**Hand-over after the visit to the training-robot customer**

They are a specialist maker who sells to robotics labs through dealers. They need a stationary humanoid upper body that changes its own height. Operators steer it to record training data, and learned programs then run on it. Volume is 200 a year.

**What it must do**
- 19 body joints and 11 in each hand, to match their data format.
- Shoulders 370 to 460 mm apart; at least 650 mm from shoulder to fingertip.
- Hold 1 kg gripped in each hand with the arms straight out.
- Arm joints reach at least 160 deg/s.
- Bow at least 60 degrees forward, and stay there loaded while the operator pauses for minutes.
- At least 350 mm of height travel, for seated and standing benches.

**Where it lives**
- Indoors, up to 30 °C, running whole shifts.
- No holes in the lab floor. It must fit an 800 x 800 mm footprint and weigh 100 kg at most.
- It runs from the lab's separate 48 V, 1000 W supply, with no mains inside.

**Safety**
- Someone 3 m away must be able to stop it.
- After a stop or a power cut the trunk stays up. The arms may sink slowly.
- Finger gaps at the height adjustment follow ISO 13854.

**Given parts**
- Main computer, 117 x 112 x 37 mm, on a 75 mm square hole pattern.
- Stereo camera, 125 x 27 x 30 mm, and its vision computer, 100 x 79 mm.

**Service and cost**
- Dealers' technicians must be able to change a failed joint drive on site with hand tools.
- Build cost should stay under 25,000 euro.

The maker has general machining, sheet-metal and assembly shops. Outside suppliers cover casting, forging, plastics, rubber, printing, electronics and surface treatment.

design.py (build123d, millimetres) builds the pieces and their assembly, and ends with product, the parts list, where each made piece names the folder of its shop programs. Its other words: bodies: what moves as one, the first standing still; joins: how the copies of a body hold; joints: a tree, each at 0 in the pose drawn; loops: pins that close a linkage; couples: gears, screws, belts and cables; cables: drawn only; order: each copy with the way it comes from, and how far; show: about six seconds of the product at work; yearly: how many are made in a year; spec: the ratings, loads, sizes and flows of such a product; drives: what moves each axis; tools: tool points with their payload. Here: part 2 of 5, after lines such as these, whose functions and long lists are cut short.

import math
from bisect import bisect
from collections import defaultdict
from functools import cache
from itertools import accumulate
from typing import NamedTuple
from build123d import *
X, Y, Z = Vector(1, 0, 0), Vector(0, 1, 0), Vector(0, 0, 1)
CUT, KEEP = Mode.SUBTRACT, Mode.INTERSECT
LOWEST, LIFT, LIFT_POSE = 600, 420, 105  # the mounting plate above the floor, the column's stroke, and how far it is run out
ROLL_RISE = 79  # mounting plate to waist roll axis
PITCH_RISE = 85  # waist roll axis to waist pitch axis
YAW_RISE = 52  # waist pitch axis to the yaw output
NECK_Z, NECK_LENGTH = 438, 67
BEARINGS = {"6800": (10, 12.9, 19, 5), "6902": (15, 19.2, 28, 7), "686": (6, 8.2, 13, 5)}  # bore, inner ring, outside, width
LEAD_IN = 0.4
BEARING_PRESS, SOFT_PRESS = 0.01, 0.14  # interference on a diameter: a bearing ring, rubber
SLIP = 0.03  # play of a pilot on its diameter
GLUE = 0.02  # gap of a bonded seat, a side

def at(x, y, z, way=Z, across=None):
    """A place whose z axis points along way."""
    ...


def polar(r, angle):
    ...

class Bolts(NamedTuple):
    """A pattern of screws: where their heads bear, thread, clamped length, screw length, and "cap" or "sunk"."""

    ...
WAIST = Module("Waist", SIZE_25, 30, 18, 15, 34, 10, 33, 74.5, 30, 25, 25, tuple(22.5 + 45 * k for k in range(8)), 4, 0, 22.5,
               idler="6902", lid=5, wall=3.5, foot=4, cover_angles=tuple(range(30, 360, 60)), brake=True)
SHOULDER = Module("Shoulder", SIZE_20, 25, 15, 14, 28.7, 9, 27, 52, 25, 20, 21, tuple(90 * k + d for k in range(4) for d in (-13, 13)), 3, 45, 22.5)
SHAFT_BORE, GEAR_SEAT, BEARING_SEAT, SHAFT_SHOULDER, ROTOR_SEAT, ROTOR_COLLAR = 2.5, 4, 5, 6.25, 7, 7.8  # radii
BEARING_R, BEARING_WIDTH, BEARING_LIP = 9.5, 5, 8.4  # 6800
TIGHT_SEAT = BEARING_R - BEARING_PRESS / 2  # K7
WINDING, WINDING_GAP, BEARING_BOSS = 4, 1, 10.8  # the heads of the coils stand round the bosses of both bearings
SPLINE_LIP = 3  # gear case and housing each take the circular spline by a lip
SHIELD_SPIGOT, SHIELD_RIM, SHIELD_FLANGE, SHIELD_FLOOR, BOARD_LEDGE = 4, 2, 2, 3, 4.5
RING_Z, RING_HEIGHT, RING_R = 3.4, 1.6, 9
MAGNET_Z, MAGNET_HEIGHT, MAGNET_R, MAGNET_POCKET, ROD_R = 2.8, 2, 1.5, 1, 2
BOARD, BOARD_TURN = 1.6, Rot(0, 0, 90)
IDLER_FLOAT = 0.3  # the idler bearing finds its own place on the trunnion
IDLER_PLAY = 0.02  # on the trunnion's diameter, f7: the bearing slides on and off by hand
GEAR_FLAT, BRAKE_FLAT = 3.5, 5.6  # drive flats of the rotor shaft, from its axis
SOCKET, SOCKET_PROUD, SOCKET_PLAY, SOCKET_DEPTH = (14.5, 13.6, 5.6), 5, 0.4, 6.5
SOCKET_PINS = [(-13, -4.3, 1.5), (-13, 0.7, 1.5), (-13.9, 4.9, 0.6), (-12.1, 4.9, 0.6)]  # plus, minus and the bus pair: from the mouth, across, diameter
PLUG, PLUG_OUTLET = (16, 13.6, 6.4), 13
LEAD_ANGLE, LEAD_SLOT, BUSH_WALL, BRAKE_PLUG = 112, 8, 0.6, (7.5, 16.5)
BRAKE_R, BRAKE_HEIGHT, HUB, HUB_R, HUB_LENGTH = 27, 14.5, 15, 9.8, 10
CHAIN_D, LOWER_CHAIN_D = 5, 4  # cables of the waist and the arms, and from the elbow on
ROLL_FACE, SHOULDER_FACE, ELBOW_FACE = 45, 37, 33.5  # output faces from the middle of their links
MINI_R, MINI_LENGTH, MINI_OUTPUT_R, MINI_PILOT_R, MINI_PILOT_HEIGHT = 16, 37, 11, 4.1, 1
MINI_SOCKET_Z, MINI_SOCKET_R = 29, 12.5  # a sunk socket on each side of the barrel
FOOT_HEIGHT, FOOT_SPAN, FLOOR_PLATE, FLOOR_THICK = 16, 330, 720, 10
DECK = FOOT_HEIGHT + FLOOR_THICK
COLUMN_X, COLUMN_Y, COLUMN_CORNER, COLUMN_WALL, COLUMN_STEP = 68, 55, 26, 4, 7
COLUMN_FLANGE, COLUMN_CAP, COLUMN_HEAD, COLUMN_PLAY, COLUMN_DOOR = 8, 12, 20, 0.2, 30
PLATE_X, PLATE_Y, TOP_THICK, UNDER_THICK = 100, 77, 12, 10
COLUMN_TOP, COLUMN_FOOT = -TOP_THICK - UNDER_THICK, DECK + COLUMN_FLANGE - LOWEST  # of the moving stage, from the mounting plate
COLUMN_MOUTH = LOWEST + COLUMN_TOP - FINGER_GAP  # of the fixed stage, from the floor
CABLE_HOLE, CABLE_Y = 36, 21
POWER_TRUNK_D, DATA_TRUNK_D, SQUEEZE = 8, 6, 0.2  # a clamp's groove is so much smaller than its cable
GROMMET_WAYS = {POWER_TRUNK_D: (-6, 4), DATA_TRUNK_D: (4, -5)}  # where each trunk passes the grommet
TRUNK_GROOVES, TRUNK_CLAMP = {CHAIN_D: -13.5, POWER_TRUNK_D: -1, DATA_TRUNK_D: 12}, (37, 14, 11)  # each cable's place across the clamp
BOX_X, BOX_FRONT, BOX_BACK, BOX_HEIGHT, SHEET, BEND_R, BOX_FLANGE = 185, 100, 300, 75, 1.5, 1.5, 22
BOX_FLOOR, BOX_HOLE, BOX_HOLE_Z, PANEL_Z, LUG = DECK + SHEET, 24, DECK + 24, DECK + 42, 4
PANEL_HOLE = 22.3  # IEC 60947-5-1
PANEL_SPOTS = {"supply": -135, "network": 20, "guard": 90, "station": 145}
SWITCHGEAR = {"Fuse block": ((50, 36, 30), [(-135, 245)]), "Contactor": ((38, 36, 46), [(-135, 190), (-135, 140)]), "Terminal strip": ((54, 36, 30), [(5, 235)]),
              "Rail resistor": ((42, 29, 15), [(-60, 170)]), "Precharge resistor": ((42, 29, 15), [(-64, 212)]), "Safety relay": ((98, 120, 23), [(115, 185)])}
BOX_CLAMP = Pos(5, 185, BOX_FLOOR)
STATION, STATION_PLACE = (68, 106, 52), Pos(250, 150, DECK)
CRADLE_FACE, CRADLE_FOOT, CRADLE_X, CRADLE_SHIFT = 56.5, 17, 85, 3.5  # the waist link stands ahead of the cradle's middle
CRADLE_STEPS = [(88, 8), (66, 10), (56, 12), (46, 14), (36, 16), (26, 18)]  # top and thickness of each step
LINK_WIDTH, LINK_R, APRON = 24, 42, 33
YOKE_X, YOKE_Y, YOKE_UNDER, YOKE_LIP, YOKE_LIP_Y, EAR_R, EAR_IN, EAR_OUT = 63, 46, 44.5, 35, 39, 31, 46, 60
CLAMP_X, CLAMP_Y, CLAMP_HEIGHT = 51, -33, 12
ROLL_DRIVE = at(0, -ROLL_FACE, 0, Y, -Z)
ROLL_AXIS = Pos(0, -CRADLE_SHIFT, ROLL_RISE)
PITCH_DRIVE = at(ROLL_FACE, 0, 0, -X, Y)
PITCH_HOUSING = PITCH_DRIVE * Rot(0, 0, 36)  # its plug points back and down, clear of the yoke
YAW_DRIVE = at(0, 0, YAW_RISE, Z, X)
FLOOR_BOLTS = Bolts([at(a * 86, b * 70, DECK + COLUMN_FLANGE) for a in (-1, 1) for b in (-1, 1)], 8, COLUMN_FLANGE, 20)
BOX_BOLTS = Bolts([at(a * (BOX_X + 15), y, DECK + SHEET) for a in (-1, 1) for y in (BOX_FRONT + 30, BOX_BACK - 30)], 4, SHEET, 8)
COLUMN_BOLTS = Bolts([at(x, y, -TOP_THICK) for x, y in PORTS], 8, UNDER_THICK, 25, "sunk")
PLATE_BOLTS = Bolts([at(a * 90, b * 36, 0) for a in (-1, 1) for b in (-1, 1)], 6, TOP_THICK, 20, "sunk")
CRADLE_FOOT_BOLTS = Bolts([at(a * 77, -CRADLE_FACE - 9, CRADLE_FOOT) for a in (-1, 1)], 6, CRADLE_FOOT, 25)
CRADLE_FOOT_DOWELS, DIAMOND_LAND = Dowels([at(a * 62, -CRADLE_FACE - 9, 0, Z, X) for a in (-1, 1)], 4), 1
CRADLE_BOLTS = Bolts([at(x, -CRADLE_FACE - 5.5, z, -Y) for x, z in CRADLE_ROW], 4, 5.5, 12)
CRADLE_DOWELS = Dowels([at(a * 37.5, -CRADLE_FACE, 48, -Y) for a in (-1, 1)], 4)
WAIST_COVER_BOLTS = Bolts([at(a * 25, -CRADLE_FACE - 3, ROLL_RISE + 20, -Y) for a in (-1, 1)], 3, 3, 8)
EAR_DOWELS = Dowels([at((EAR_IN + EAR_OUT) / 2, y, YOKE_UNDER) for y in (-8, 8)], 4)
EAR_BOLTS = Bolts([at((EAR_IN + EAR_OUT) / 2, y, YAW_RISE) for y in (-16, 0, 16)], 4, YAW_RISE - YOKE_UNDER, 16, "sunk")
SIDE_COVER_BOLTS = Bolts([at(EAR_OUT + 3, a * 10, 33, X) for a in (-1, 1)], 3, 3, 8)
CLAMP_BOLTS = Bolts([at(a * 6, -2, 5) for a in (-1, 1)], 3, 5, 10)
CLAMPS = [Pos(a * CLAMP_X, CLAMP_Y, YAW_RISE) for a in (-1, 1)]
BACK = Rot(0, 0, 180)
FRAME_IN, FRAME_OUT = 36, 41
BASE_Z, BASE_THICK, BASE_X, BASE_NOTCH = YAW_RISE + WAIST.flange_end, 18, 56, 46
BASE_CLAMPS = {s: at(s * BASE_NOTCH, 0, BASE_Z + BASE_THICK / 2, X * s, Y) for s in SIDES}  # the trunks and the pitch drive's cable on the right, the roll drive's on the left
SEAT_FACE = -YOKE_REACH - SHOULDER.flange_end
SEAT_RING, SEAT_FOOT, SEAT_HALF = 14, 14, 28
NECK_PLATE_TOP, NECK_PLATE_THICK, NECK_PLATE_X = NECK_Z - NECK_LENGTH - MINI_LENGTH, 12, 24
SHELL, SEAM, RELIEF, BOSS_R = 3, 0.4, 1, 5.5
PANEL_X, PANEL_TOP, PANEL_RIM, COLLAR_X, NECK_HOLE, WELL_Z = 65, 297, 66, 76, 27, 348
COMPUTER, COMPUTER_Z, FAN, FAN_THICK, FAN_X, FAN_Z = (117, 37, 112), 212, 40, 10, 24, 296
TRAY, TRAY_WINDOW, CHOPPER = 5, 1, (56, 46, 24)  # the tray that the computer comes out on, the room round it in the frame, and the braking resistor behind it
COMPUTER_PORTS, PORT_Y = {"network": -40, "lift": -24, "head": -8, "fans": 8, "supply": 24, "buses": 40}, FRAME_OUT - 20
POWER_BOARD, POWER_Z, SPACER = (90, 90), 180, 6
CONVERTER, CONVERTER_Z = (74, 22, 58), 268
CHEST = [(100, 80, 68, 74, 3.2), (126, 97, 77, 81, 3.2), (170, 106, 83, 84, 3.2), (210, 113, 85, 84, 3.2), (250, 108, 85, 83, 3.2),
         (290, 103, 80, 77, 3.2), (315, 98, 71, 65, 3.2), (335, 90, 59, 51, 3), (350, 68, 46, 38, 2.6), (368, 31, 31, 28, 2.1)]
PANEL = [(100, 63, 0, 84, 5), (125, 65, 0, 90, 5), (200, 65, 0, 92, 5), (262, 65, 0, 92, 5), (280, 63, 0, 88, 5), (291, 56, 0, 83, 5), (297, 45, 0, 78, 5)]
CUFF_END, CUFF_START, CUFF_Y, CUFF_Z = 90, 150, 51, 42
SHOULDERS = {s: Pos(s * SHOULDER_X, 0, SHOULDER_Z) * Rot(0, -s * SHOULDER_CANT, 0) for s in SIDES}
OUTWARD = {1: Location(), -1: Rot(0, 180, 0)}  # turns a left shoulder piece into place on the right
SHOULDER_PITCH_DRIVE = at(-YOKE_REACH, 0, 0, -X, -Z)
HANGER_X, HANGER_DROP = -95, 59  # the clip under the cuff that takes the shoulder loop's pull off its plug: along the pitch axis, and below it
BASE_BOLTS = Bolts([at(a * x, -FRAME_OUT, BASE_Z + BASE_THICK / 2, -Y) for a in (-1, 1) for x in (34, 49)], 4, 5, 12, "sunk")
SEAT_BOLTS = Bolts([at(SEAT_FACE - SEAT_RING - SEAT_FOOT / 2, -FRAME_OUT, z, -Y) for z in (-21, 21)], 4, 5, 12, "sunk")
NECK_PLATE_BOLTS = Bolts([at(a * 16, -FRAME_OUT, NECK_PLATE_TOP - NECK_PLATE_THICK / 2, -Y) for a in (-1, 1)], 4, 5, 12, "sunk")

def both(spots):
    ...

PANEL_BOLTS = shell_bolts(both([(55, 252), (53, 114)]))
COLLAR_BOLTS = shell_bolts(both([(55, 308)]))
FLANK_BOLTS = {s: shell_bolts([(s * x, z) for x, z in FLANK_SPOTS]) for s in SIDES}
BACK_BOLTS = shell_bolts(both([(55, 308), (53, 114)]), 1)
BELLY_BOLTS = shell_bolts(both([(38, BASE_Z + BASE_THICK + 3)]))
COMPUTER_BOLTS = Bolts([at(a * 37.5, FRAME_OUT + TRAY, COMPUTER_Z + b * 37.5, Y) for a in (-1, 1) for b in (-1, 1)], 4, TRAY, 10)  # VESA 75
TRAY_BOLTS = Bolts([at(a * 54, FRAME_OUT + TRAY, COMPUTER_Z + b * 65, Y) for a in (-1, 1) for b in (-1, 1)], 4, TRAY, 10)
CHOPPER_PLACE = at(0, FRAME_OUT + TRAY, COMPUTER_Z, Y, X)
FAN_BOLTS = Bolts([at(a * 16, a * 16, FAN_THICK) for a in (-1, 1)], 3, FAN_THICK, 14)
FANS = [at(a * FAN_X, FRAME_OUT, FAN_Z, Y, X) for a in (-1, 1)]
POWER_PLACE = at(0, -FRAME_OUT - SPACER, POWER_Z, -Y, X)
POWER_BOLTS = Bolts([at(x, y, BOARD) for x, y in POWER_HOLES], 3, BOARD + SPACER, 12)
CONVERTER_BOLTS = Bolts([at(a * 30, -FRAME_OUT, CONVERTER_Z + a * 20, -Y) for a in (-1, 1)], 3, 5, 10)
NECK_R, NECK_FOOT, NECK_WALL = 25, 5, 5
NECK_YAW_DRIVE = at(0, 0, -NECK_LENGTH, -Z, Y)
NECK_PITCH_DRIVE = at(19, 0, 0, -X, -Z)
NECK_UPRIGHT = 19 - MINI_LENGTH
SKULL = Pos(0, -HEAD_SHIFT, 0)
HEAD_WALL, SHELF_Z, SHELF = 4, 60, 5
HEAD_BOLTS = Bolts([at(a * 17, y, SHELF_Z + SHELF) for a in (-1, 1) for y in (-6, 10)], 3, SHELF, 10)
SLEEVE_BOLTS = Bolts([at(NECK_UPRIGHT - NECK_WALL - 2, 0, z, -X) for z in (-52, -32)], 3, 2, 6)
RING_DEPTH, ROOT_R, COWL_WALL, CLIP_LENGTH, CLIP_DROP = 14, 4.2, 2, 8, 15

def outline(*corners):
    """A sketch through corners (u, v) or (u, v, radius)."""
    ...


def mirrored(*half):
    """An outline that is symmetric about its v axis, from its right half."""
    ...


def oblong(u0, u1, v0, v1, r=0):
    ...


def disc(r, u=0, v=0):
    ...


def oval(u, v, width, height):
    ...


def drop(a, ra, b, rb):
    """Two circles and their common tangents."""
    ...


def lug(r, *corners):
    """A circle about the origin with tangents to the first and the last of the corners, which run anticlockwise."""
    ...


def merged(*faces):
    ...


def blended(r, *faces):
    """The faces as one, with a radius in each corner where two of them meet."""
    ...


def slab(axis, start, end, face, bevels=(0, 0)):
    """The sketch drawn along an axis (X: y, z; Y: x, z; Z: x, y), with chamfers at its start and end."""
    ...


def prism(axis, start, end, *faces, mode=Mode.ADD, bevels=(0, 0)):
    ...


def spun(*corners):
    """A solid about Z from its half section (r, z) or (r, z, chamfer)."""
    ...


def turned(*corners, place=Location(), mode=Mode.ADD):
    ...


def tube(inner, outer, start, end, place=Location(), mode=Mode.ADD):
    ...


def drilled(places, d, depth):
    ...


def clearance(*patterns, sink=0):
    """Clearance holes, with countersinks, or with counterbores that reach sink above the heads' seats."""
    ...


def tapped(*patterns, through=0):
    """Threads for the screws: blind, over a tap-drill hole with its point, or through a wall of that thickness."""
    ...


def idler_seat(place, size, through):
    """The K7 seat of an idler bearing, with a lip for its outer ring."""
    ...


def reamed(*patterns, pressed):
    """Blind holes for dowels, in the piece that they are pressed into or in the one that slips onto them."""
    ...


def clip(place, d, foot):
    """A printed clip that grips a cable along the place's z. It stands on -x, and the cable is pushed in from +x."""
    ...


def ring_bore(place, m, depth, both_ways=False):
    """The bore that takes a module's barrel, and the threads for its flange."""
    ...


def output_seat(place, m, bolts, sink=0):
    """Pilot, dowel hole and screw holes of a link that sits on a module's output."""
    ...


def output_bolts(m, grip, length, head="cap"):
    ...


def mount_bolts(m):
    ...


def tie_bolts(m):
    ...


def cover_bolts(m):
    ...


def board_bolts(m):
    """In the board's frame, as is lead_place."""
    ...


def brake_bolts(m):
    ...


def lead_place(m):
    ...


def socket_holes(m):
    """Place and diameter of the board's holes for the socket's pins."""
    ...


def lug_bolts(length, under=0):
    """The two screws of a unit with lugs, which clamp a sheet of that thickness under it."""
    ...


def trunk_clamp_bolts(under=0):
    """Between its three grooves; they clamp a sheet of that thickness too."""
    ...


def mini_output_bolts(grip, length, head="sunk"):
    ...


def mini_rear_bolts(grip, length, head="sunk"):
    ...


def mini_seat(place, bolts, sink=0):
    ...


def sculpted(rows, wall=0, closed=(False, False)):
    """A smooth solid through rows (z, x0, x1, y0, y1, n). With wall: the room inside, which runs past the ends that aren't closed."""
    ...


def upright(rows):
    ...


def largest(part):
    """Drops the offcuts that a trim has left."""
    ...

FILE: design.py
def housing_groove(m):
    """Room for the front heads of the coils: inner and outer radius, start and end."""
    return BEARING_BOSS, m.stator - WINDING_GAP, m.stack_start - WINDING - WINDING_GAP, m.front_bearing + BEARING_WIDTH


def shield_groove(m):
    """Room for the rear heads and their connections, where there is no brake."""
    return BEARING_BOSS, m.stator - 1.5, m.barrel_end - SHIELD_RIM, m.barrel_end


@cache
def make_housing(m):
    barrel, bore, lip, front = m.barrel - SLIP / 2, m.gear.r + SLIP / 2, m.spline_end - SPLINE_LIP + 0.2, m.spline_end + 1
    _, step, _, boss = housing_groove(m)
    with BuildPart() as part:
        turned((BEARING_LIP, front), (m.cup_room, front), (m.cup_room, m.spline_end), (bore, m.spline_end), (bore, lip, 0.3), (m.outer, lip), (m.outer, m.flange_end, 0.3),
               (barrel, m.flange_end), (barrel, m.barrel_end, LEAD_IN), (m.stator, m.barrel_end, 0.3), (m.stator, m.stack_start), (step, m.stack_start),
               (step, boss), (TIGHT_SEAT, boss, LEAD_IN), (TIGHT_SEAT, m.front_bearing), (BEARING_LIP, m.front_bearing))
        tube(*housing_groove(m), mode=CUT)
        clearance(mount_bolts(m))
        tapped(tie_bolts(m), through=m.flange_end - m.spline_end)
        tapped(cover_bolts(m))
    return part.part


@cache
def make_stator(m):
    r, start, end = m.stator - GLUE, m.stack_start, m.stack_start + m.stack
    with BuildPart() as part:
        turned((m.rotor + 0.5, start), (m.rotor + 1.5, start), (m.rotor + 1.5, start - WINDING, 0.6), (r - 2, start - WINDING, 0.6), (r - 2, start), (r, start),
               (r, end), (r - 2, end), (r - 2, end + WINDING, 0.6), (m.rotor + 1.5, end + WINDING, 0.6), (m.rotor + 1.5, end), (m.rotor + 0.5, end))
    return part.part


@cache
def make_rotor(m):
    with BuildPart() as part:
        tube(ROTOR_SEAT, m.rotor, m.stack_start, m.stack_start + m.stack)
    return part.part


def shaft_flats(m):
    """Each flat's distance from the axis, its shoulder and its open end."""
    return [(GEAR_FLAT, m.spline_end, m.spline_end - m.gear.wave)] + [(BRAKE_FLAT, m.stack_start + m.stack, m.barrel_end - SHIELD_SPIGOT)] * m.brake


@cache
def make_rotor_shaft(m):
    gear, journal, shoulder = GEAR_SEAT - GLUE, BEARING_SEAT + BEARING_PRESS / 2, m.front_bearing + BEARING_WIDTH
    start, rear, end, rotor_end = m.spline_end - m.gear.wave, m.barrel_end - SHIELD_SPIGOT, m.barrel_end + RING_Z + RING_HEIGHT, m.stack_start + m.stack
    with BuildPart() as part:
        turned((SHAFT_BORE, start), (gear, start, 0.3), (gear, m.spline_end), (journal, m.spline_end, 0.3), (journal, shoulder),
               (SHAFT_SHOULDER, shoulder), (SHAFT_SHOULDER, shoulder + 1), (ROTOR_COLLAR, shoulder + 1), (ROTOR_COLLAR, m.stack_start), (ROTOR_SEAT - GLUE, m.stack_start),
               (ROTOR_SEAT - GLUE, rotor_end, 0.3), (SHAFT_SHOULDER - GLUE, rotor_end), (SHAFT_SHOULDER - GLUE, rear, 0.3), (journal, rear),
               (journal, end - RING_HEIGHT, 0.3), (GEAR_SEAT - GLUE, end - RING_HEIGHT), (GEAR_SEAT - GLUE, end, 0.3), (SHAFT_BORE, end))
        for x, *ends in shaft_flats(m):
            prism("Z", *sorted(ends), oblong(x, ROTOR_COLLAR, -ROTOR_COLLAR, ROTOR_COLLAR), mode=CUT)
    return part.part


@cache
def make_brake(m):
    """Coil, springs, armature and pressure plate."""
    end = m.barrel_end - SHIELD_SPIGOT
    start = end - BRAKE_HEIGHT
    with BuildPart() as part:
        turned((10.5, start), (BRAKE_R, start), (BRAKE_R, end, 2), (10.5, end), (10.5, start + 3.1), (BRAKE_R - 2.5, start + 3.1), (BRAKE_R - 2.5, start + 1.5), (10.5, start + 1.5))
        tapped(brake_bolts(m), through=4.5)
    return part.part


@cache
def make_brake_disc(m):
    """Floats on the hub's square."""
    start, half = m.barrel_end - SHIELD_SPIGOT - BRAKE_HEIGHT, HUB / 2 + 0.03
    with BuildPart() as part:
        prism("Z", start + 1.6, start + 3, disc(BRAKE_R - 3))
        prism("Z", start + 1.6, start + 3, oblong(-half, half, -half, half, 1.5), mode=CUT)
    return part.part


@cache
def make_brake_hub(m):
    start = m.stack_start + m.stack
    with BuildPart() as part:
        turned((SHAFT_SHOULDER, start), (HUB_R, start), (HUB_R, start + HUB_LENGTH, 0.5), (SHAFT_SHOULDER, start + HUB_LENGTH))
        prism("Z", start, start + HUB_LENGTH, oblong(BRAKE_FLAT + GLUE, SHAFT_SHOULDER + 1, -3.5, 3.5))
        prism("Z", start, start + HUB_LENGTH, oblong(-HUB / 2, HUB / 2, -HUB / 2, HUB / 2), mode=KEEP)
    return part.part


@cache
def make_wave_spring():
    with BuildPart() as part:
        tube(8.3, BEARING_R - 0.1, 0, 1)
    return part.part


@cache
def make_end_shield(m):
    z, spigot, rim = m.barrel_end, m.stator - SLIP / 2, m.board_r + 0.5 - SLIP / 2
    face = [(spigot, z - SHIELD_SPIGOT, LEAD_IN)] if m.brake else [(BEARING_BOSS, z - SHIELD_SPIGOT), (BEARING_BOSS, z - SHIELD_RIM), (spigot, z - SHIELD_RIM, LEAD_IN)]
    with BuildPart() as part:
        turned((BEARING_R + SLIP / 2, z - SHIELD_SPIGOT, LEAD_IN), *face, (spigot, z), (m.barrel - 0.1, z), (m.barrel - 0.1, z + SHIELD_FLANGE), (rim, z + SHIELD_FLANGE),
               (rim, m.board_z, 0.3), (m.board_r - BOARD_LEDGE, m.board_z), (m.board_r - BOARD_LEDGE, z + SHIELD_FLOOR), (BEARING_LIP - 0.4, z + SHIELD_FLOOR), (BEARING_LIP - 0.4, z + 2), (BEARING_R + SLIP / 2, z + 2))
        clearance(cover_bolts(m))
        tapped(board_bolts(m).moved(BOARD_TURN))
        drilled([BOARD_TURN * Pos(*lead_place(m), m.board_z)], m.wiring.bore + 2 * BUSH_WALL, 12)
        if m.brake:
            clearance(brake_bolts(m))
            way = oval(m.wiring.lead_r + 10, 0, 20 + LEAD_SLOT, LEAD_SLOT)  # takes the motor's leads round the brake
            prism("Z", z - SHIELD_SPIGOT, z, BOARD_TURN * Rot(0, 0, LEAD_ANGLE) * way, mode=CUT)
        else:
            tube(*shield_groove(m), mode=CUT)
    return part.part


@cache
def make_lead_bush(m):
    """Lines the end shield's hole for the motor's leads."""
    r = m.wiring.bore / 2
    with BuildPart() as part:
        tube(r, r + BUSH_WALL + SOFT_PRESS / 2, m.barrel_end - m.board_z, 0)
    return part.part


@cache
def make_encoder_ring():
    with BuildPart() as part:
        tube(GEAR_SEAT, RING_R, 0, RING_HEIGHT)
    return part.part


@cache
def make_encoder_rod(m):
    """Brings the output's angle through the rotor shaft to the board; the magnet sits in a pocket."""
    floor, r = m.barrel_end + MAGNET_Z, MAGNET_R + 0.025
    with BuildPart() as part:
        turned((0, 0), (ROD_R, 0, 0.3), (ROD_R, floor + MAGNET_POCKET), (r, floor + MAGNET_POCKET), (r, floor), (0, floor))
    return part.part


@cache
def make_encoder_magnet():
    with BuildPart() as part:
        prism("Z", 0, MAGNET_HEIGHT, disc(MAGNET_R))
    return part.part


@cache
def make_driver_board(m):
    w = m.wiring
    with BuildPart() as part:
        prism("Z", 0, BOARD, disc(m.board_r))
        drilled([Pos(p.position.X, p.position.Y, BOARD) for p in board_bolts(m).places], 2.2, BOARD)
        drilled([Pos(*lead_place(m), BOARD)], w.bore, BOARD)
        drilled([Pos(w.motor_x, k * w.pitch, BOARD) for k in (-1, 0, 1)], w.hole, BOARD)
        prism("Z", 0, BOARD, *[disc(d / 2, x, y) for x, y, d in socket_holes(m)], mode=CUT)
    return part.part


def socket_slot(m):
    """Half width and top of the rear cover's slot, which is open to its rim."""
    return SOCKET[1] / 2 + SOCKET_PLAY, m.board_z + BOARD + SOCKET[2] + SOCKET_PLAY


@cache
def make_rear_cover(m):
    """Closes the module over the board and its socket, and carries the trunnion for an idler bearing."""
    bore, ring, _, width = BEARINGS[m.idler]
    z, inner, trunnion, shoulder = m.barrel_end + SHIELD_FLANGE, m.board_r + 0.5, (bore - IDLER_PLAY) / 2, ring / 2 - 0.2
    half, top = socket_slot(m)
    with BuildPart() as part:
        turned((0, m.length - m.lid), (inner, m.length - m.lid), (inner, z, 0.3), (m.barrel - 0.1, z), (m.barrel - 0.1, z + m.foot), (m.cap_r, z + m.foot),
               (m.cap_r, m.length, 0.6), (shoulder, m.length), (shoulder, m.length + 1 - IDLER_FLOAT), (trunnion, m.length + 1 - IDLER_FLOAT), (trunnion, m.length + 1 + width, LEAD_IN), (0, m.length + 1 + width))
        clearance(cover_bolts(m))
        prism("Z", z, top, oblong(0, m.barrel, -half, half), mode=CUT)
    return part.part


def plug_nose():
    """Two bevelled corners key it."""
    y, z = SOCKET[1] / 2 - 0.8, SOCKET[2] / 2 - 0.8
    return outline((-y, -z), (y, -z), (y, z - 1.2), (y - 1.2, z), (1.2 - y, z), (-y, z - 1.2))


@cache
def make_socket():
    length, width, height = SOCKET
    with BuildPart() as part:
        prism("X", -length, 0, oblong(-width / 2, width / 2, -height / 2, height / 2, 0.6))
        prism("X", -SOCKET_DEPTH - 0.5, 0, plug_nose(), mode=CUT)
        prism("Z", -height / 2 - BOARD - 0.8, -height / 2, *[disc(d / 2, x, y) for x, y, d in SOCKET_PINS])
    return part.part


@cache
def make_plug():
    length, width, height = PLUG
    with BuildPart() as part:
        prism("X", 0, length, oblong(-width / 2, width / 2, -height / 2, height / 2, 1.2), bevels=(0, 0.6))
        prism("X", -SOCKET_DEPTH, 0, plug_nose(), bevels=(0.3, 0))
    return part.part


@cache
def make_mini_case():
    with BuildPart() as part:
        turned((0, 7), (MINI_OUTPUT_R + 0.05, 7), (MINI_OUTPUT_R + 0.05, 1), (MINI_R - SLIP, 1, 0.5), (MINI_R - SLIP, MINI_LENGTH, 0.5), (0, MINI_LENGTH))
        tapped(mini_rear_bolts(0, 0), through=6)
        for a in (-1, 1):
            prism("X", a * MINI_SOCKET_R, a * MINI_R, oblong(-2.7, 2.7, MINI_SOCKET_Z - 1.6, MINI_SOCKET_Z + 1.6), mode=CUT)
    return part.part


@cache
def make_mini_output():
    with BuildPart() as part:
        turned((0, -MINI_PILOT_HEIGHT), (MINI_PILOT_R - SLIP / 2, -MINI_PILOT_HEIGHT, 0.3), (MINI_PILOT_R - SLIP / 2, 0), (MINI_OUTPUT_R, 0), (MINI_OUTPUT_R, 6.95), (0, 6.95))
        tapped(mini_output_bolts(0, 0), through=6)
    return part.part


# ================================================================ base, from the floor
FEET = [at(a * FOOT_SPAN, b * FOOT_SPAN, FOOT_HEIGHT, -Z) for a in (-1, 1) for b in (-1, 1)]
SWITCHGEAR_BOLTS = [lug_bolts(size[0], SHEET).moved(Pos(x, y, BOX_FLOOR)) for size, spots in SWITCHGEAR.values() for x, y in spots] + [trunk_clamp_bolts(SHEET).moved(BOX_CLAMP)]
ROLL_OUTPUT_BOLTS = output_bolts(WAIST, 4, 12)
PITCH_OUTPUT_BOLTS = output_bolts(WAIST, 8, 16)
YAW_OUTPUT_BOLTS = output_bolts(WAIST, YAW_RISE - YOKE_UNDER, 14, "sunk")


def make_foot():
    with BuildPart() as part:
        turned((0, -FLOOR_THICK), (5, -FLOOR_THICK, 0.8), (5, 0), (10, 0), (10, 5), (22, 9), (22, FOOT_HEIGHT), (0, FOOT_HEIGHT))
    return part.part


def make_floor_plate():
    with BuildPart() as part:
        prism("Z", FOOT_HEIGHT, DECK, oblong(-FLOOR_PLATE / 2, FLOOR_PLATE / 2, -FLOOR_PLATE / 2, FLOOR_PLATE / 2, 40))
        tapped(Bolts(FEET, 10, 0, FLOOR_THICK), FLOOR_BOLTS, BOX_BOLTS, *SWITCHGEAR_BOLTS, through=FLOOR_THICK)
    return part.part


def octagon(inset):
    x, y, c = COLUMN_X - inset, COLUMN_Y - inset, COLUMN_CORNER - inset * 0.6
    return mirrored((x - c, -y, 2), (x, c - y, 2), (x, y - c, 2), (x - c, y, 2))


def column_door(foot):
    """The cables' way in."""
    prism("Y", 0, COLUMN_Y + COLUMN_STEP, oblong(-COLUMN_DOOR / 2, COLUMN_DOOR / 2, foot, foot + COLUMN_DOOR), mode=CUT)


def make_column_base():
    """The fixed stage of the lifting column; its cap guides the moving stage and ends the stroke."""
    foot = DECK + COLUMN_FLANGE
    with BuildPart() as part:
        prism("Z", DECK, foot, oblong(-100, 100, -84, 84, 10))
        prism("Z", foot, COLUMN_MOUTH, octagon(-COLUMN_STEP), bevels=(0, 1.5))
        prism("Z", foot, COLUMN_MOUTH - COLUMN_CAP, octagon(COLUMN_WALL - COLUMN_STEP), mode=CUT)
        prism("Z", foot, COLUMN_MOUTH, octagon(-COLUMN_PLAY), mode=CUT)
        column_door(foot)
        clearance(FLOOR_BOLTS)
    return part.part


def sheet_corner(u, v, inner):
    return u, v, BEND_R + SHEET * (not inner)


def make_switchgear_tray():
    top, front, back = DECK + BOX_HEIGHT, BOX_FRONT + SHEET, BOX_BACK - SHEET
    with BuildPart() as part:
        prism("X", -BOX_X, BOX_X, outline((BOX_FRONT, top), sheet_corner(BOX_FRONT, DECK, False), sheet_corner(BOX_BACK, DECK, False), (BOX_BACK, top),
                                          (back, top), sheet_corner(back, BOX_FLOOR, True), sheet_corner(front, BOX_FLOOR, True), (front, top)))
        drilled([at(x, BOX_BACK, PANEL_Z, Y) for x in PANEL_SPOTS.values()], PANEL_HOLE, SHEET)
        drilled([at(0, BOX_FRONT, BOX_HOLE_Z, -Y)], BOX_HOLE, SHEET)
        clearance(*SWITCHGEAR_BOLTS)
    return part.part


def box_cover_sizes():
    """Its inside half width and height, and the half width over its flanges."""
    return BOX_X + 2, DECK + BOX_HEIGHT + 0.5, BOX_X + 2 + BOX_FLANGE


def make_switchgear_cover():
    x, top, edge = box_cover_sizes()
    with BuildPart() as part:
        half = [sheet_corner(x, top, True), sheet_corner(x, DECK, False), (edge, DECK), (edge, BOX_FLOOR), sheet_corner(x + SHEET, BOX_FLOOR, True), sheet_corner(x + SHEET, top + SHEET, False)]
        prism("Y", BOX_FRONT, BOX_BACK, mirrored(*half))
        clearance(BOX_BOLTS)
    return part.part


def make_lugged_unit(size):
    """A bought unit between two lugs, with a terminal at each end of its top."""
    length, width, height = size
    with BuildPart() as part:
        prism("Z", 0, LUG, oblong(-length / 2 - 13, length / 2 + 13, -10, 10, 5))
        prism("Z", 0, height, oblong(-length / 2, length / 2, -width / 2, width / 2, 3), bevels=(0, 1))
        prism("Z", height, height + 4, *[disc(2.5, a * (length / 2 - 9)) for a in (-1, 1)])
        clearance(lug_bolts(length))
    return part.part


def make_stop_station():
    width, length, height = STATION
    with BuildPart() as part:
        prism("Z", 0, height, oblong(-width / 2, width / 2, -length / 2, length / 2, 8), bevels=(1, 3))
        turned((0, 0), (9, 0), (9, 12, 2), (0, 12), place=at(0, -length / 2, 14, -Y))
    return part.part


def make_stop_button():
    with BuildPart() as part:
        turned((0, 0), (15, 0), (15, 6), (9, 8), (9, 16), (20, 16), (20, 24), (14, 29), (0, 30))
    return part.part


def make_reset_button():
    with BuildPart() as part:
        turned((0, 0), (15, 0), (15, 9, 1), (12, 9), (12, 7), (0, 7))
    return part.part


def make_inlet():
    with BuildPart() as part:
        turned((0, -20), (PANEL_HOLE / 2, -20, 1), (PANEL_HOLE / 2, 0), (15, 0), (15, 3), (12, 3), (12, 14), (10, 14), (10, 2), (0, 2))
        prism("Z", 2, 12, oblong(9, 10.5, -1, 1), *[disc(1.5, *polar(5, a)) for a in (90, 270)])
    return part.part


def make_panel_socket():
    with BuildPart() as part:
        turned((0, -20), (PANEL_HOLE / 2, -20, 1), (PANEL_HOLE / 2, 0), (15, 0), (15, 3), (9, 3), (9, 10, 1), (0, 10))
        prism("Z", 4, 10, oblong(7, 9, -1, 1), *[disc(0.6, *polar(4.5, a)) for a in range(0, 360, 45)], mode=CUT)
    return part.part


def make_network_socket():
    with BuildPart() as part:
        turned((0, -20), (PANEL_HOLE / 2, -20, 1), (PANEL_HOLE / 2, 0), (15, 0), (15, 3, 1), (0, 3))
        prism("Z", -11, 3, oblong(-5.95, 5.95, -3.45, 3.45), oblong(-3.05, 3.05, -6, 0), mode=CUT)  # for an RJ45 plug and its latch
    return part.part


def make_round_plug():
    with BuildPart() as part:
        turned((9, 3), (12, 3, 0.6), (12, 18), (7, 24), (7, 36, 2), (0, 36), (0, 10), (9, 10))
    return part.part


def make_panel_nut():
    with BuildPart() as part:
        prism("Z", 0, 3, outline(*[polar(15.5, a) for a in range(0, 360, 60)]))
        drilled([Pos(0, 0, 3)], PANEL_HOLE, 3)
    return part.part


# ================================================================ stand, from the top of the mounting plate
def make_column_stage():
    """The moving stage of the lifting column. Its guide pads stand on the base at the lowest setting, and meet the cap at the highest."""
    pads = COLUMN_MOUTH - COLUMN_CAP - LOWEST - LIFT
    with BuildPart() as part:
        prism("Z", COLUMN_FOOT, COLUMN_TOP, octagon(0))
        prism("Z", COLUMN_FOOT, pads, octagon(COLUMN_WALL - COLUMN_STEP + COLUMN_PLAY))
        prism("Z", COLUMN_FOOT, COLUMN_TOP - COLUMN_HEAD, octagon(COLUMN_WALL), mode=CUT)
        prism("Z", COLUMN_TOP - COLUMN_HEAD, COLUMN_TOP, disc(CABLE_HOLE / 2 + 2, 0, CABLE_Y), mode=CUT)
        column_door(COLUMN_FOOT)
        tapped(COLUMN_BOLTS, through=COLUMN_HEAD)
    return part.part


def make_column_plate():
    with BuildPart() as part:
        prism("Z", COLUMN_TOP, -TOP_THICK, oblong(-PLATE_X, PLATE_X, -PLATE_Y, PLATE_Y, 7), bevels=(0.6, 0.6))
        prism("Z", COLUMN_TOP, -TOP_THICK, disc(CABLE_HOLE / 2, 0, CABLE_Y), mode=CUT)
        clearance(COLUMN_BOLTS)
        tapped(PLATE_BOLTS, through=UNDER_THICK)
    return part.part


def make_mounting_plate():
    with BuildPart() as part:
        prism("Z", -TOP_THICK, 0, mirrored((44, 24 - PLATE_Y, 12), (44, -PLATE_Y, 4), (PLATE_X, -PLATE_Y, 7), (PLATE_X, PLATE_Y, 7)), bevels=(0.6, 0.6))
        prism("Z", -TOP_THICK, 0, disc(CABLE_HOLE / 2, 0, CABLE_Y), mode=CUT)
        clearance(PLATE_BOLTS)
        tapped(CRADLE_FOOT_BOLTS, CRADLE_FOOT_BOLTS.moved(BACK), through=TOP_THICK)
        reamed(CRADLE_FOOT_DOWELS, pressed=True)
    return part.part


def make_grommet(hole, bore, wall):
    r = hole / 2
    with BuildPart() as part:
        turned((bore / 2, 1, 0.5), (r + 1, 1), (r + 1, 0), (r, 0), (r, -wall), (r + 0.7, -wall), (r, -wall - 1), (bore / 2, -wall - 1))
    return part.part


def make_trunk_grommet():
    """Slit to go round both trunks; the plates' hole shuts it on them, and it carries their coils."""
    with BuildPart() as part:
        add(make_grommet(CABLE_HOLE, CABLE_HOLE - 4, -COLUMN_TOP))
        prism("Z", COLUMN_TOP - 1, 1, disc(CABLE_HOLE / 2 - 1))
        for d, (x, y) in GROMMET_WAYS.items():
            prism("Z", COLUMN_TOP - 1, 1, disc((d - SQUEEZE) / 2, x, y), oblong(x, math.copysign(CABLE_HOLE, x), y - 0.1, y + 0.1), mode=CUT)
    return part.part


def groove(d, x=0):
    """Section of a saddle's groove, which presses its cable onto the face under it."""
    return oval(x, 0, d, 2 * (d - SQUEEZE))


def make_trunk_clamp():
    """A saddle over both trunks and one 5 mm cable."""
    width, length, height = TRUNK_CLAMP
    with BuildPart() as part:
        prism("Y", -length / 2, length / 2, mirrored((width / 2 - 2, 0), (width / 2, 1), (width / 2, height, 3)))
        prism("Y", -length / 2, length / 2, *[groove(d, x) for d, x in TRUNK_GROOVES.items()], mode=CUT)
        clearance(trunk_clamp_bolts())
    return part.part


# ================================================================ waist
def make_cradle_bracket():
    with BuildPart() as part:
        for top, thick in CRADLE_STEPS:
            prism("Y", -CRADLE_FACE - thick, -CRADLE_FACE, oblong(-CRADLE_X, CRADLE_X, 0, top))
        prism("Y", -CRADLE_FACE - 20, -CRADLE_FACE, mirrored((33, 6, 7), (46, 0), (CRADLE_X, 0), (CRADLE_X, CRADLE_FOOT), (48, CRADLE_FOOT, 9), (62, 72, 6), (53, 86, 4), (44, 86, 2), (29, 62, 8), (8, 30, 8)), mode=KEEP)
        clearance(CRADLE_BOLTS, sink=15)
        clearance(CRADLE_FOOT_BOLTS)
        reamed(CRADLE_DOWELS, CRADLE_FOOT_DOWELS, pressed=False)
    return part.part


def cradle_plate_outline():
    return merged(disc(39, 0, ROLL_RISE), mirrored((24, 20, 6), (62, 68, 5), (56, 82, 4), (30, 98)))

def make_roll_output_plate():
    face = -ROLL_FACE - CRADLE_SHIFT
    with BuildPart() as part:
        prism("Y", -CRADLE_FACE, face, cradle_plate_outline())
        output_seat(ROLL_AXIS * ROLL_DRIVE, WAIST, ROLL_OUTPUT_BOLTS, sink=4)
        tapped(CRADLE_BOLTS, WAIST_COVER_BOLTS, through=CRADLE_FACE + face)
        reamed(CRADLE_DOWELS, pressed=True)
        drilled([at(x, -CRADLE_FACE, ROLL_RISE + z, -Y) for x, z in (polar(35.5, a) for a in (57, 79, 101, 123))], 3.4, CRADLE_FACE + face)
    return part.part


def make_roll_idler_plate():
    face = WAIST.length + 1 - ROLL_FACE - CRADLE_SHIFT
    with BuildPart() as part:
        prism("Y", face, CRADLE_FACE, cradle_plate_outline())
        idler_seat(at(0, face, ROLL_RISE, -Y), WAIST.idler, CRADLE_FACE - face)
        tapped(CRADLE_BOLTS.moved(BACK), through=CRADLE_FACE - face)
        reamed(CRADLE_DOWELS.moved(BACK), pressed=True)
        drilled([at(a * 50, face, ROLL_RISE - 1, -Y) for a in (-1, 1)], 4.5, CRADLE_FACE - face)
    return part.part


def make_waist_cover():
    face = -CRADLE_FACE
    with BuildPart() as part:
        prism("Y", face - 3, face, merged(disc(32, 0, ROLL_RISE + 1), mirrored((7, 31, 8), (28, 62.5), (42, 86), (30, 95), (29.5, 102.5, 4), (22, 104))))
        prism("Y", face - 3, face, *[outline((a * 7.5, 30), (a * 28.3, 62.3), (a * 43.3, 86.5), (a * 60, 86.5), (a * 60, 30)) for a in (-1, 1)], mode=CUT)
        foot, crown = mirrored((6, 33, 5), (26, 63, 6), (20, 74, 6), (20, 108, 12)), mirrored((4, 44, 3), (19, 64, 5), (15, 75, 5), (15, 101, 9))
        loft([Pos(0, face - 3, 0) * (Plane.XZ * foot), Pos(0, face - 19, 0) * (Plane.XZ * crown)], ruled=True)
        prism("Y", face - 19, face - 12, drop((0, 66), 13.5, (0, 88), 8.5), mode=CUT)
        prism("Y", face - 17, face - 12, drop((0, 66), 10, (0, 88), 5.5))
        prism("Y", face - 9, face, drop((0, 66), 14, (0, 92), 11), mode=CUT)
        clearance(WAIST_COVER_BOLTS, sink=20)
    return part.part


def make_waist_link():
    """Two rings with crossed axes, for the housings of the roll and the pitch drive; an apron flares down over the roll drive."""
    r, half, room = LINK_R, LINK_WIDTH / 2, WAIST.outer + 0.5
    with BuildPart() as part:
        prism("Y", -APRON, half, mirrored((r, -r, r), (r, 43, 12), (half, 50, 22), (half, PITCH_RISE)))
        prism("X", -r, r, outline((-half, -r), (half, -r), (half, PITCH_RISE), (-APRON, PITCH_RISE), (-APRON, 24), (-half, 24)), mode=KEEP)
        for a in (-1, 1):
            prism("X", a * half, a * r, disc(room, 0, PITCH_RISE), mode=CUT)
        prism("X", -half, half, blended(ROOT_R, disc(r, 0, PITCH_RISE), oblong(-half, half, r - 3, PITCH_RISE)))
        prism("Y", -APRON, -half, disc(room), mode=CUT)
        ring_bore(ROLL_DRIVE, WAIST, LINK_WIDTH)
        ring_bore(Pos(0, 0, PITCH_RISE) * PITCH_HOUSING, WAIST, LINK_WIDTH)
    return part.part


def yoke_ear():
    prism("X", EAR_IN, EAR_OUT, outline((-EAR_R, YOKE_UNDER), (-EAR_R, -EAR_R, EAR_R), (EAR_R, -EAR_R, EAR_R), (EAR_R, YOKE_UNDER)), bevels=(0, 1))
    tapped(EAR_BOLTS, SIDE_COVER_BOLTS)
    reamed(EAR_DOWELS, pressed=True)


def make_pitch_output_ear():
    with BuildPart() as part:
        yoke_ear()
        prism("X", ROLL_FACE, EAR_IN, disc(EAR_R))
        output_seat(PITCH_DRIVE, WAIST, PITCH_OUTPUT_BOLTS, sink=8)
    return part.part


def make_pitch_idler_ear():
    face = WAIST.length + 1 - ROLL_FACE
    with BuildPart() as part:
        yoke_ear()
        prism("X", EAR_IN, face, disc(WAIST.cap_r + 1), mode=CUT)  # room for the rear cover
        idler_seat(at(face, 0, 0, -X), WAIST.idler, EAR_OUT - face)
    return part.part


def make_yoke_plate():
    with BuildPart() as part:
        prism("Z", YOKE_LIP, YAW_RISE, mirrored((28, -YOKE_Y - 3, 6), (34, -YOKE_Y, 6), (YOKE_X, -YOKE_Y, 7), (YOKE_X, YOKE_Y, 7)), bevels=(0, 1))
        prism("Z", YOKE_LIP, YOKE_UNDER, oblong(-YOKE_X, YOKE_X, -YOKE_LIP_Y, YOKE_LIP_Y), mode=CUT)
        output_seat(YAW_DRIVE, WAIST, YAW_OUTPUT_BOLTS)
        clearance(EAR_BOLTS, EAR_BOLTS.moved(BACK))
        reamed(EAR_DOWELS, EAR_DOWELS.moved(BACK), pressed=False)
        prism("Z", YOKE_UNDER, YAW_RISE, oval(0, -YOKE_Y - 5, 3.4, 7), mode=CUT)  # the yaw axis's zero mark
        tapped(*[CLAMP_BOLTS.moved(p) for p in CLAMPS], through=YAW_RISE - YOKE_UNDER)
        tapped(Bolts([at(a * x, -YOKE_Y - 3, YAW_RISE - 4.5, -Y) for a in (-1, 1) for x in (14, 23)], 3, 0, 4))  # for accessories
    return part.part


def make_side_cover():
    with BuildPart() as part:
        prism("X", EAR_OUT, EAR_OUT + 12, outline((-29, 41, 5), (-29, -29, 29), (29, -29, 29), (29, 41, 5)), bevels=(0, 3))
        prism("X", EAR_OUT, EAR_OUT + 9, outline((-26, 27, 3), (-26, -26, 26), (26, -26, 26), (26, 27, 3)), mode=CUT)
        clearance(SIDE_COVER_BOLTS, sink=10)
    return part.part


def make_cable_clamp():
    with BuildPart() as part:
        prism("Y", -7, 7, mirrored((11, 0), (11, 6, 2), (7, CLAMP_HEIGHT, 3)))
        prism("Y", -7, 7, disc(CHAIN_D / 2 - 0.05, 0, CLAMP_HEIGHT - 4.5), oblong(-0.4 * CHAIN_D, 0.4 * CHAIN_D, CLAMP_HEIGHT - 4.5, CLAMP_HEIGHT), mode=CUT)  # the cable is pushed in from above
        clearance(CLAMP_BOLTS, sink=CLAMP_HEIGHT)
    return part.part


# ================================================================ torso frame
NECK_YAW_BOLTS = mini_rear_bolts(6, 10, "cap")


def make_torso_base():
    with BuildPart() as part:
        prism("Z", BASE_Z, BASE_Z + BASE_THICK, merged(disc(LINK_R), oblong(-BASE_X, BASE_X, -FRAME_IN, FRAME_IN, 2)))
        ring_bore(YAW_DRIVE, WAIST, BASE_THICK)
        prism("Z", BASE_Z, BASE_Z + BASE_THICK, *[oblong(a * BASE_NOTCH, a * (BASE_X + 10), -23.5, 23.5, 7) for a in (-1, 1)], mode=CUT)  # ways for cables and the driver
        tapped(BASE_BOLTS, BASE_BOLTS.moved(BACK), trunk_clamp_bolts().moved(BASE_CLAMPS[-1]), CLAMP_BOLTS.moved(BASE_CLAMPS[1]))
    return part.part


def on_seat(along, up):
    p = (SHOULDERS[1] * Pos(along, 0, up)).position
    return p.X, p.Z


def frame_plate(windows):
    """What the front and the rear plate share."""
    foot = SEAT_FACE - SEAT_RING
    edge = mirrored((24, BASE_Z + BASE_THICK + 1, 3), (24, BASE_Z, 2), (BASE_X, BASE_Z, 3), (60, 104, 8), (83, 124, 6), (84, 236, 10), (*on_seat(foot, -SEAT_HALF), 4), (*on_seat(foot, SEAT_HALF), 4),
                    (*on_seat(foot - 32, SEAT_HALF), 8), (60, 316, 6), (26, NECK_PLATE_TOP - 12, 4), (22, NECK_PLATE_TOP, 3))
    prism("Y", -FRAME_OUT, -FRAME_IN, edge)
    prism("Y", -FRAME_OUT, -FRAME_IN, *windows, *[disc(11, a * 78, 279) for a in (-1, 1)], mode=CUT)
    clearance(BASE_BOLTS, NECK_PLATE_BOLTS, *[SEAT_BOLTS.moved(p) for p in (SHOULDERS[1], SHOULDERS[-1] * OUTWARD[-1])])


def make_front_frame():
    with BuildPart() as part:
        frame_plate([oblong(-30, 30, 117, 228, 10), *[oval(a * 62, 188, 22, 96) for a in (-1, 1)]])
        clearance(CONVERTER_BOLTS)
        tapped(PANEL_BOLTS, COLLAR_BOLTS, *FLANK_BOLTS.values(), BELLY_BOLTS, POWER_BOLTS.moved(POWER_PLACE), through=FRAME_OUT - FRAME_IN)
    return part.part


def computer_outline(room=0):
    w, _, h = COMPUTER
    return oblong(-w / 2 - room, w / 2 + room, COMPUTER_Z - h / 2 - room, COMPUTER_Z + h / 2 + room, 10 + room)


def make_rear_frame():
    with BuildPart() as part:
        frame_plate([computer_outline(TRAY_WINDOW), oblong(-28, 28, 117, 139, 10), *[disc(17, a * FAN_X, FAN_Z) for a in (-1, 1)]])
        tapped(BACK_BOLTS.moved(BACK), TRAY_BOLTS.moved(BACK), *[FAN_BOLTS.moved(BACK * p) for p in FANS], through=FRAME_OUT - FRAME_IN)
    return part.part


def make_computer_tray():
    """Shuts the rear frame's window, and is the braking resistor's heat sink."""
    low, high = COMPUTER_Z - 72, COMPUTER_Z + 72
    with BuildPart() as part:
        prism("Y", FRAME_OUT, FRAME_OUT + TRAY, mirrored((61, low, 6), (61, high, 6), (47, high, 6), (47, high - 12, 4)))
        prism("Y", FRAME_OUT, FRAME_OUT + TRAY, *[oval(0, COMPUTER_Z + a * 42, 50, 18) for a in (-1, 1)], mode=CUT)
        clearance(COMPUTER_BOLTS, TRAY_BOLTS)
        tapped(lug_bolts(CHOPPER[0]).moved(CHOPPER_PLACE), through=TRAY)
    return part.part


def make_shoulder_seat():
    foot = SEAT_FACE - SEAT_RING
    with BuildPart() as part:
        prism("X", foot - SEAT_FOOT, SEAT_FACE, disc(FRAME_IN - 0.5))
        prism("X", foot - SEAT_FOOT, foot, oblong(-FRAME_IN, FRAME_IN, -SEAT_HALF, SEAT_HALF, 2))
        ring_bore(SHOULDER_PITCH_DRIVE, SHOULDER, SEAT_RING + SEAT_FOOT)
        tapped(SEAT_BOLTS, SEAT_BOLTS.moved(Rot(180, 0, 0)))
    return part.part


def make_neck_plate():
    with BuildPart() as part:
        prism("Z", NECK_PLATE_TOP - NECK_PLATE_THICK, NECK_PLATE_TOP, oblong(-NECK_PLATE_X, NECK_PLATE_X, -FRAME_IN, FRAME_IN, 2))
        prism("Z", NECK_PLATE_TOP - NECK_PLATE_THICK, NECK_PLATE_TOP, disc(5.5), *[oval(0, a * 24, 16, 12) for a in (-1, 1)], mode=CUT)
        clearance(NECK_YAW_BOLTS.moved(Pos(0, 0, NECK_Z) * NECK_YAW_DRIVE), sink=6)
        tapped(NECK_PLATE_BOLTS, NECK_PLATE_BOLTS.moved(BACK))
    return part.part


def make_computer():
    _, d, h = COMPUTER
    with BuildPart() as part:
        prism("Y", FRAME_OUT - d, FRAME_OUT, computer_outline())
        prism("Z", COMPUTER_Z + h / 2 - 4, COMPUTER_Z + h / 2, *[oblong(x - 7, x + 7, PORT_Y - 6, PORT_Y + 6) for x in COMPUTER_PORTS.values()], mode=CUT)
        tapped(COMPUTER_BOLTS, through=7)
    return part.part


def make_converter():
    w, d, h = CONVERTER
    with BuildPart() as part:
        prism("Y", -FRAME_IN, d - FRAME_IN, oblong(-w / 2, w / 2, CONVERTER_Z - h / 2, CONVERTER_Z + h / 2, 3))
        prism("Y", d - FRAME_IN - 8, d - FRAME_IN, *[oblong(x - 2, x + 2, CONVERTER_Z - h / 2, CONVERTER_Z + h / 2) for x in range(-28, 29, 8)], mode=CUT)
        tapped(CONVERTER_BOLTS, through=7)
    return part.part


def make_fan():
    with BuildPart() as part:
        prism("Z", 0, FAN_THICK, oblong(-FAN / 2, FAN / 2, -FAN / 2, FAN / 2, 3))
        tube(10, FAN / 2 - 1.5, 0, FAN_THICK, mode=CUT)
        prism("Z", 1, FAN_THICK - 1, *[outline(polar(9, a), polar(19, a + 20), polar(19, a + 30), polar(9, a + 25)) for a in range(0, 360, 72)])
        clearance(FAN_BOLTS)
    return part.part


def make_spacer():
    with BuildPart() as part:
        tube(1.6, 3, 0, SPACER)
    return part.part


def make_power_board():
    w, h = POWER_BOARD
    with BuildPart() as part:
        prism("Z", 0, BOARD, oblong(-w / 2, w / 2, -h / 2, h / 2))
        drilled(POWER_BOLTS.places, 3.2, BOARD)
    return part.part


# ================================================================ chest shells
@cache
def chest(wall=0):
    return sculpted(upright(CHEST), wall, (False, True))


def shell_bosses(bolts, inside):
    """Pillars from the frame out into the wall of a shell."""
    for p in bolts.places:
        add((p * spun((0, -bolts.grip), (BOSS_R, -bolts.grip), (BOSS_R, 70), (0, 70))) & inside)


def middle(gap):
    """The strip that the collar, the chest panel and the back cover take between the flanks."""
    return mirrored((PANEL_X + 0.5 + gap, 90), (PANEL_X + 0.5 + gap, 284, 12), (COLLAR_X - 6 + gap, 296, 12), (COLLAR_X + gap, 330, 12), (COLLAR_X - 14 + gap, 345, 12), (COLLAR_X - 14 + gap, 380))


def make_chest_panel():
    rows = [(z, -w, w, -front, front - 2 * PANEL_RIM, n) for z, w, _, front, n in PANEL]
    inner, recesses = sculpted(rows, 2, (False, True)), [drop((a * 41, 219), 12, (a * 44, 196), 7.5) for a in (-1, 1)]
    recesses += [drop((a * 36, 179), 6, (a * 40, 165), 9) for a in (-1, 1)] + [oval(a * 43, 135, 22, 28) for a in (-1, 1)] + [oval(0, 181, 40, 116)]
    badge, hem = mirrored((0, 271, 3), (11, 275, 2), (11, 290, 2)), [(19, 113), (28, 107.5), (70, 107.5)]
    hem = outline(*[(-x, z) for x, z in hem[::-1]], *hem, *[(x, z + 1.2) for x, z in hem[::-1]], *[(-x, z + 1.2) for x, z in hem])
    with BuildPart() as part:
        add(sculpted(rows))
        prism("Y", -PANEL_RIM - 2, 0, oblong(-80, 80, 90, 310), mode=CUT)
        for face in [*recesses, hem, (mirrored((15, 264, 3), (27, 300)) - badge).faces()[0]]:
            add(slab("Y", -100, -76, face) - inner, mode=CUT)
        add(sculpted(rows, 4, (False, True)), mode=CUT)
        shell_bosses(PANEL_BOLTS, sculpted(rows, 3, (False, True)).fuse(slab("Y", -PANEL_RIM - 4, -FRAME_OUT, oblong(-61.5, 61.5, 105, 270))))
        prism("Y", -100, -70, *[drop((a * 37, 277), 5.5, (a * 45, 263), 7.5) for a in (-1, 1)], *[disc(2.5, x, z) for x, z in both([(55, 235)])], mode=CUT)
        clearance(PANEL_BOLTS, sink=60)
        largest(part)
    return part.part


def neck_well(wall=0):
    """The hollow in the collar between the two cords."""
    return drop((0, 0), NECK_HOLE + wall, (0, -24), 15 + wall)


def make_collar():
    with BuildPart() as part:
        add(chest())
        prism("Y", -100, -SEAM / 2, middle(0), mode=KEEP)
        prism("Y", -100, 0, oblong(-90, 90, 80, 284), oblong(-PANEL_X - SEAM, PANEL_X + SEAM, 200, PANEL_TOP + SEAM, 19), mode=CUT)
        add(slab("Y", -100, 0, mirrored((32, PANEL_TOP), (34, 322, 12), (48, 346, 4), (80, 339), (80, 380))) - chest(RELIEF), mode=CUT)  # leaves a plate standing over each collarbone
        for a in (-1, 1):  # the two cords of the neck
            start, end = Vector(a * 9, -64, 314), Vector(a * 35, -21, 360)
            turned((0, 0), (2, 1), (5, 12), (6.5, 45), (4, (end - start).length), (0, (end - start).length), place=at(*start, end - start))
        add(chest(SHELL), mode=CUT)
        add(slab("Z", WELL_Z - SHELL, 380, neck_well(SHELL) & oblong(-50, 50, -60, -SEAM / 2)) & chest(SHELL / 2))
        prism("Z", WELL_Z, 380, neck_well(), mode=CUT)
        prism("Z", WELL_Z - SHELL, WELL_Z, disc(NECK_R - 3), mode=CUT)
        shell_bosses(COLLAR_BOLTS, chest(SHELL / 2))
        prism("Y", -90, -60, *[oval(x, PANEL_TOP + 4, 6, 3) for x in (-8, 0, 8)], mode=CUT)
        prism("Y", -80, -20, *[drop((a * 47, 337), 2, (a * 41, 330), 1.5) for a in (-1, 1)], *[disc(2.5, a * 57, 334) for a in (-1, 1)], mode=CUT)
        clearance(COLLAR_BOLTS, sink=60)
        largest(part)
    return part.part


def make_back_cover():
    with BuildPart() as part:
        add(chest())
        prism("Y", SEAM / 2, 100, middle(0), mode=KEEP)
        add(chest(SHELL), mode=CUT)
        prism("Z", 355, 380, disc(NECK_HOLE), mode=CUT)
        shell_bosses(BACK_BOLTS, chest(SHELL / 2))
        prism("Y", 50, 100, *[oval(a * FAN_X, FAN_Z + 9 * k, 36, 5) for a in (-1, 1) for k in range(-2, 3)], *[oval(a * 24, z, 22, 44) for a in (-1, 1) for z in (165, 222)], mode=CUT)
        clearance(BACK_BOLTS, sink=60)
        largest(part)
    return part.part


@cache
def make_left_flank():
    along = SHOULDERS[1] * Rot(0, 90, 0)
    cuff = [(-CUFF_START, -CUFF_Z - 5, CUFF_Z + 2, -CUFF_Y - 8, CUFF_Y + 8, 3), (-CUFF_END - 14, -CUFF_Z - 2, CUFF_Z + 1, -CUFF_Y - 2, CUFF_Y + 2, 3.2), (-CUFF_END, -CUFF_Z + 1, CUFF_Z - 1, -CUFF_Y + 2, CUFF_Y - 2, 3.4)]
    with BuildPart() as part:
        add(chest())
        add(along * sculpted(cuff))
        prism("Y", -6, 28, outline((58, 346), (87, 329), (87, 343, 2), (58, 357)))  # the step on top of the shoulder
        prism("Y", -100, 100, middle(SEAM), oblong(-130, 0, 80, 390), mode=CUT)
        add(chest(SHELL), mode=CUT)
        add(SHOULDERS[1] * slab("X", HANGER_X - CLIP_LENGTH / 2, HANGER_X + CLIP_LENGTH / 2, oblong(-1, 6, -HANGER_DROP, SHELL - CUFF_Z)))
        clip(SHOULDERS[1] * at(HANGER_X, 0, -HANGER_DROP, X, -Y), CHAIN_D, 6)
        add(along * sculpted(cuff, SHELL), mode=CUT)
        shell_bosses(FLANK_BOLTS[1], chest(SHELL / 2))
        surrounds, seam = [drop((80, 224), 11, (77, 199), 8), oval(76, 172, 13, 25), drop((75, 150), 7, (78, 128), 9)], outline((87, 193), (88, 192), (118, 220), (117, 221))
        for face in [*surrounds, seam]:
            add(slab("Y", -100, -20, face) - chest(RELIEF), mode=CUT)
        for face in (oval(100, 307, 17, 23), drop((106, 280), 10, (110, 261), 8)):  # on the cuff
            add(slab("Y", -100, -30, face) - along * sculpted(cuff, RELIEF) - chest(RELIEF), mode=CUT)
        windows = [drop((80, 224), 8.5, (77, 199), 5.5), oval(76, 172, 9, 21), drop((75, 150), 4.5, (76, 143), 5), oval(100, 307, 13, 19), drop((106, 280), 8, (110, 261), 6), drop((78, 303), 5, (77, 280), 4)]
        prism("Y", -100, -FRAME_OUT - 1, *windows, mode=CUT)
        prism("Y", -100, -15, disc(1.5, 101, 215), disc(1.3, 80, 333), mode=CUT)
        prism("Y", FRAME_OUT + 1, 100, *windows[:2], mode=CUT)
        prism("Y", -14, 30, oval(112, 228, 36, 30), mode=CUT)  # way to the shoulder drive's plug
        clearance(FLANK_BOLTS[1], sink=60)
        largest(part)
    return part.part


def make_right_flank():
    with BuildPart() as part:
        add(make_left_flank())
        mirror(about=Plane.YZ, mode=Mode.REPLACE)
    return part.part


def make_belly_cover():
    with BuildPart() as part:
        prism("Z", 64, 112, mirrored((47, -FRAME_OUT), (47, -FRAME_OUT - 5, 3), (0, -64, 70)))
        prism("Y", -70, -FRAME_OUT, mirrored((7, 65, 6), (18, 77, 14), (47, 86, 5), (47, 111, 3)), mode=KEEP)
        tube(0, WAIST.outer + 2.5, 60, 113, mode=CUT)
        clearance(BELLY_BOLTS, sink=20)
    return part.part


# ================================================================ neck and head
NECK_FOOT_BOLTS = mini_output_bolts(NECK_FOOT, 10, "cap")
NECK_PITCH_BOLTS = mini_rear_bolts(NECK_WALL, 10)
HEAD_OUTPUT_BOLTS = mini_output_bolts(NECK_WALL, 10, "cap")


def make_neck_bracket():
    back = NECK_UPRIGHT - NECK_WALL
    with BuildPart() as part:
        prism("X", back, NECK_UPRIGHT, merged(disc(MINI_R), oblong(-7, 7, -NECK_LENGTH, 0)))
        prism("Z", -NECK_LENGTH, NECK_FOOT - NECK_LENGTH, merged(disc(13), oblong(back, 0, -7, 7)))
        mini_seat(NECK_YAW_DRIVE, NECK_FOOT_BOLTS)
        clearance(NECK_PITCH_BOLTS.moved(NECK_PITCH_DRIVE))
        drilled([at(back, 0, 0, -X)], 9.5, NECK_WALL)
        tapped(SLEEVE_BOLTS, through=NECK_WALL)
    return part.part


def make_neck_sleeve():
    back = NECK_UPRIGHT - NECK_WALL
    with BuildPart() as part:
        turned((NECK_R - 3, -NECK_LENGTH), (NECK_R, -NECK_LENGTH, 1), (NECK_R, -45), (NECK_R + 2, -19), (NECK_R - 1, -19), (NECK_R - 3, -45))
        prism("X", back - 4, NECK_UPRIGHT + 2, oblong(-10, 10, -NECK_LENGTH, -19))
        prism("X", back, NECK_UPRIGHT + 2, oblong(-7.2, 7.2, -NECK_LENGTH, -19), mode=CUT)
        clearance(SLEEVE_BOLTS, sink=4)
    return part.part


def make_head_bracket():
    face = NECK_PITCH_DRIVE.position.X
    with BuildPart() as part:
        prism("X", face, face + NECK_WALL, lug(13, (4, SHELF_Z), (-24, SHELF_Z)))
        prism("Z", SHELF_Z - 6, SHELF_Z, oblong(-23, face, -23, 3))
        mini_seat(NECK_PITCH_DRIVE, HEAD_OUTPUT_BOLTS)
        tapped(HEAD_BOLTS.moved(SKULL), through=6)
    return part.part
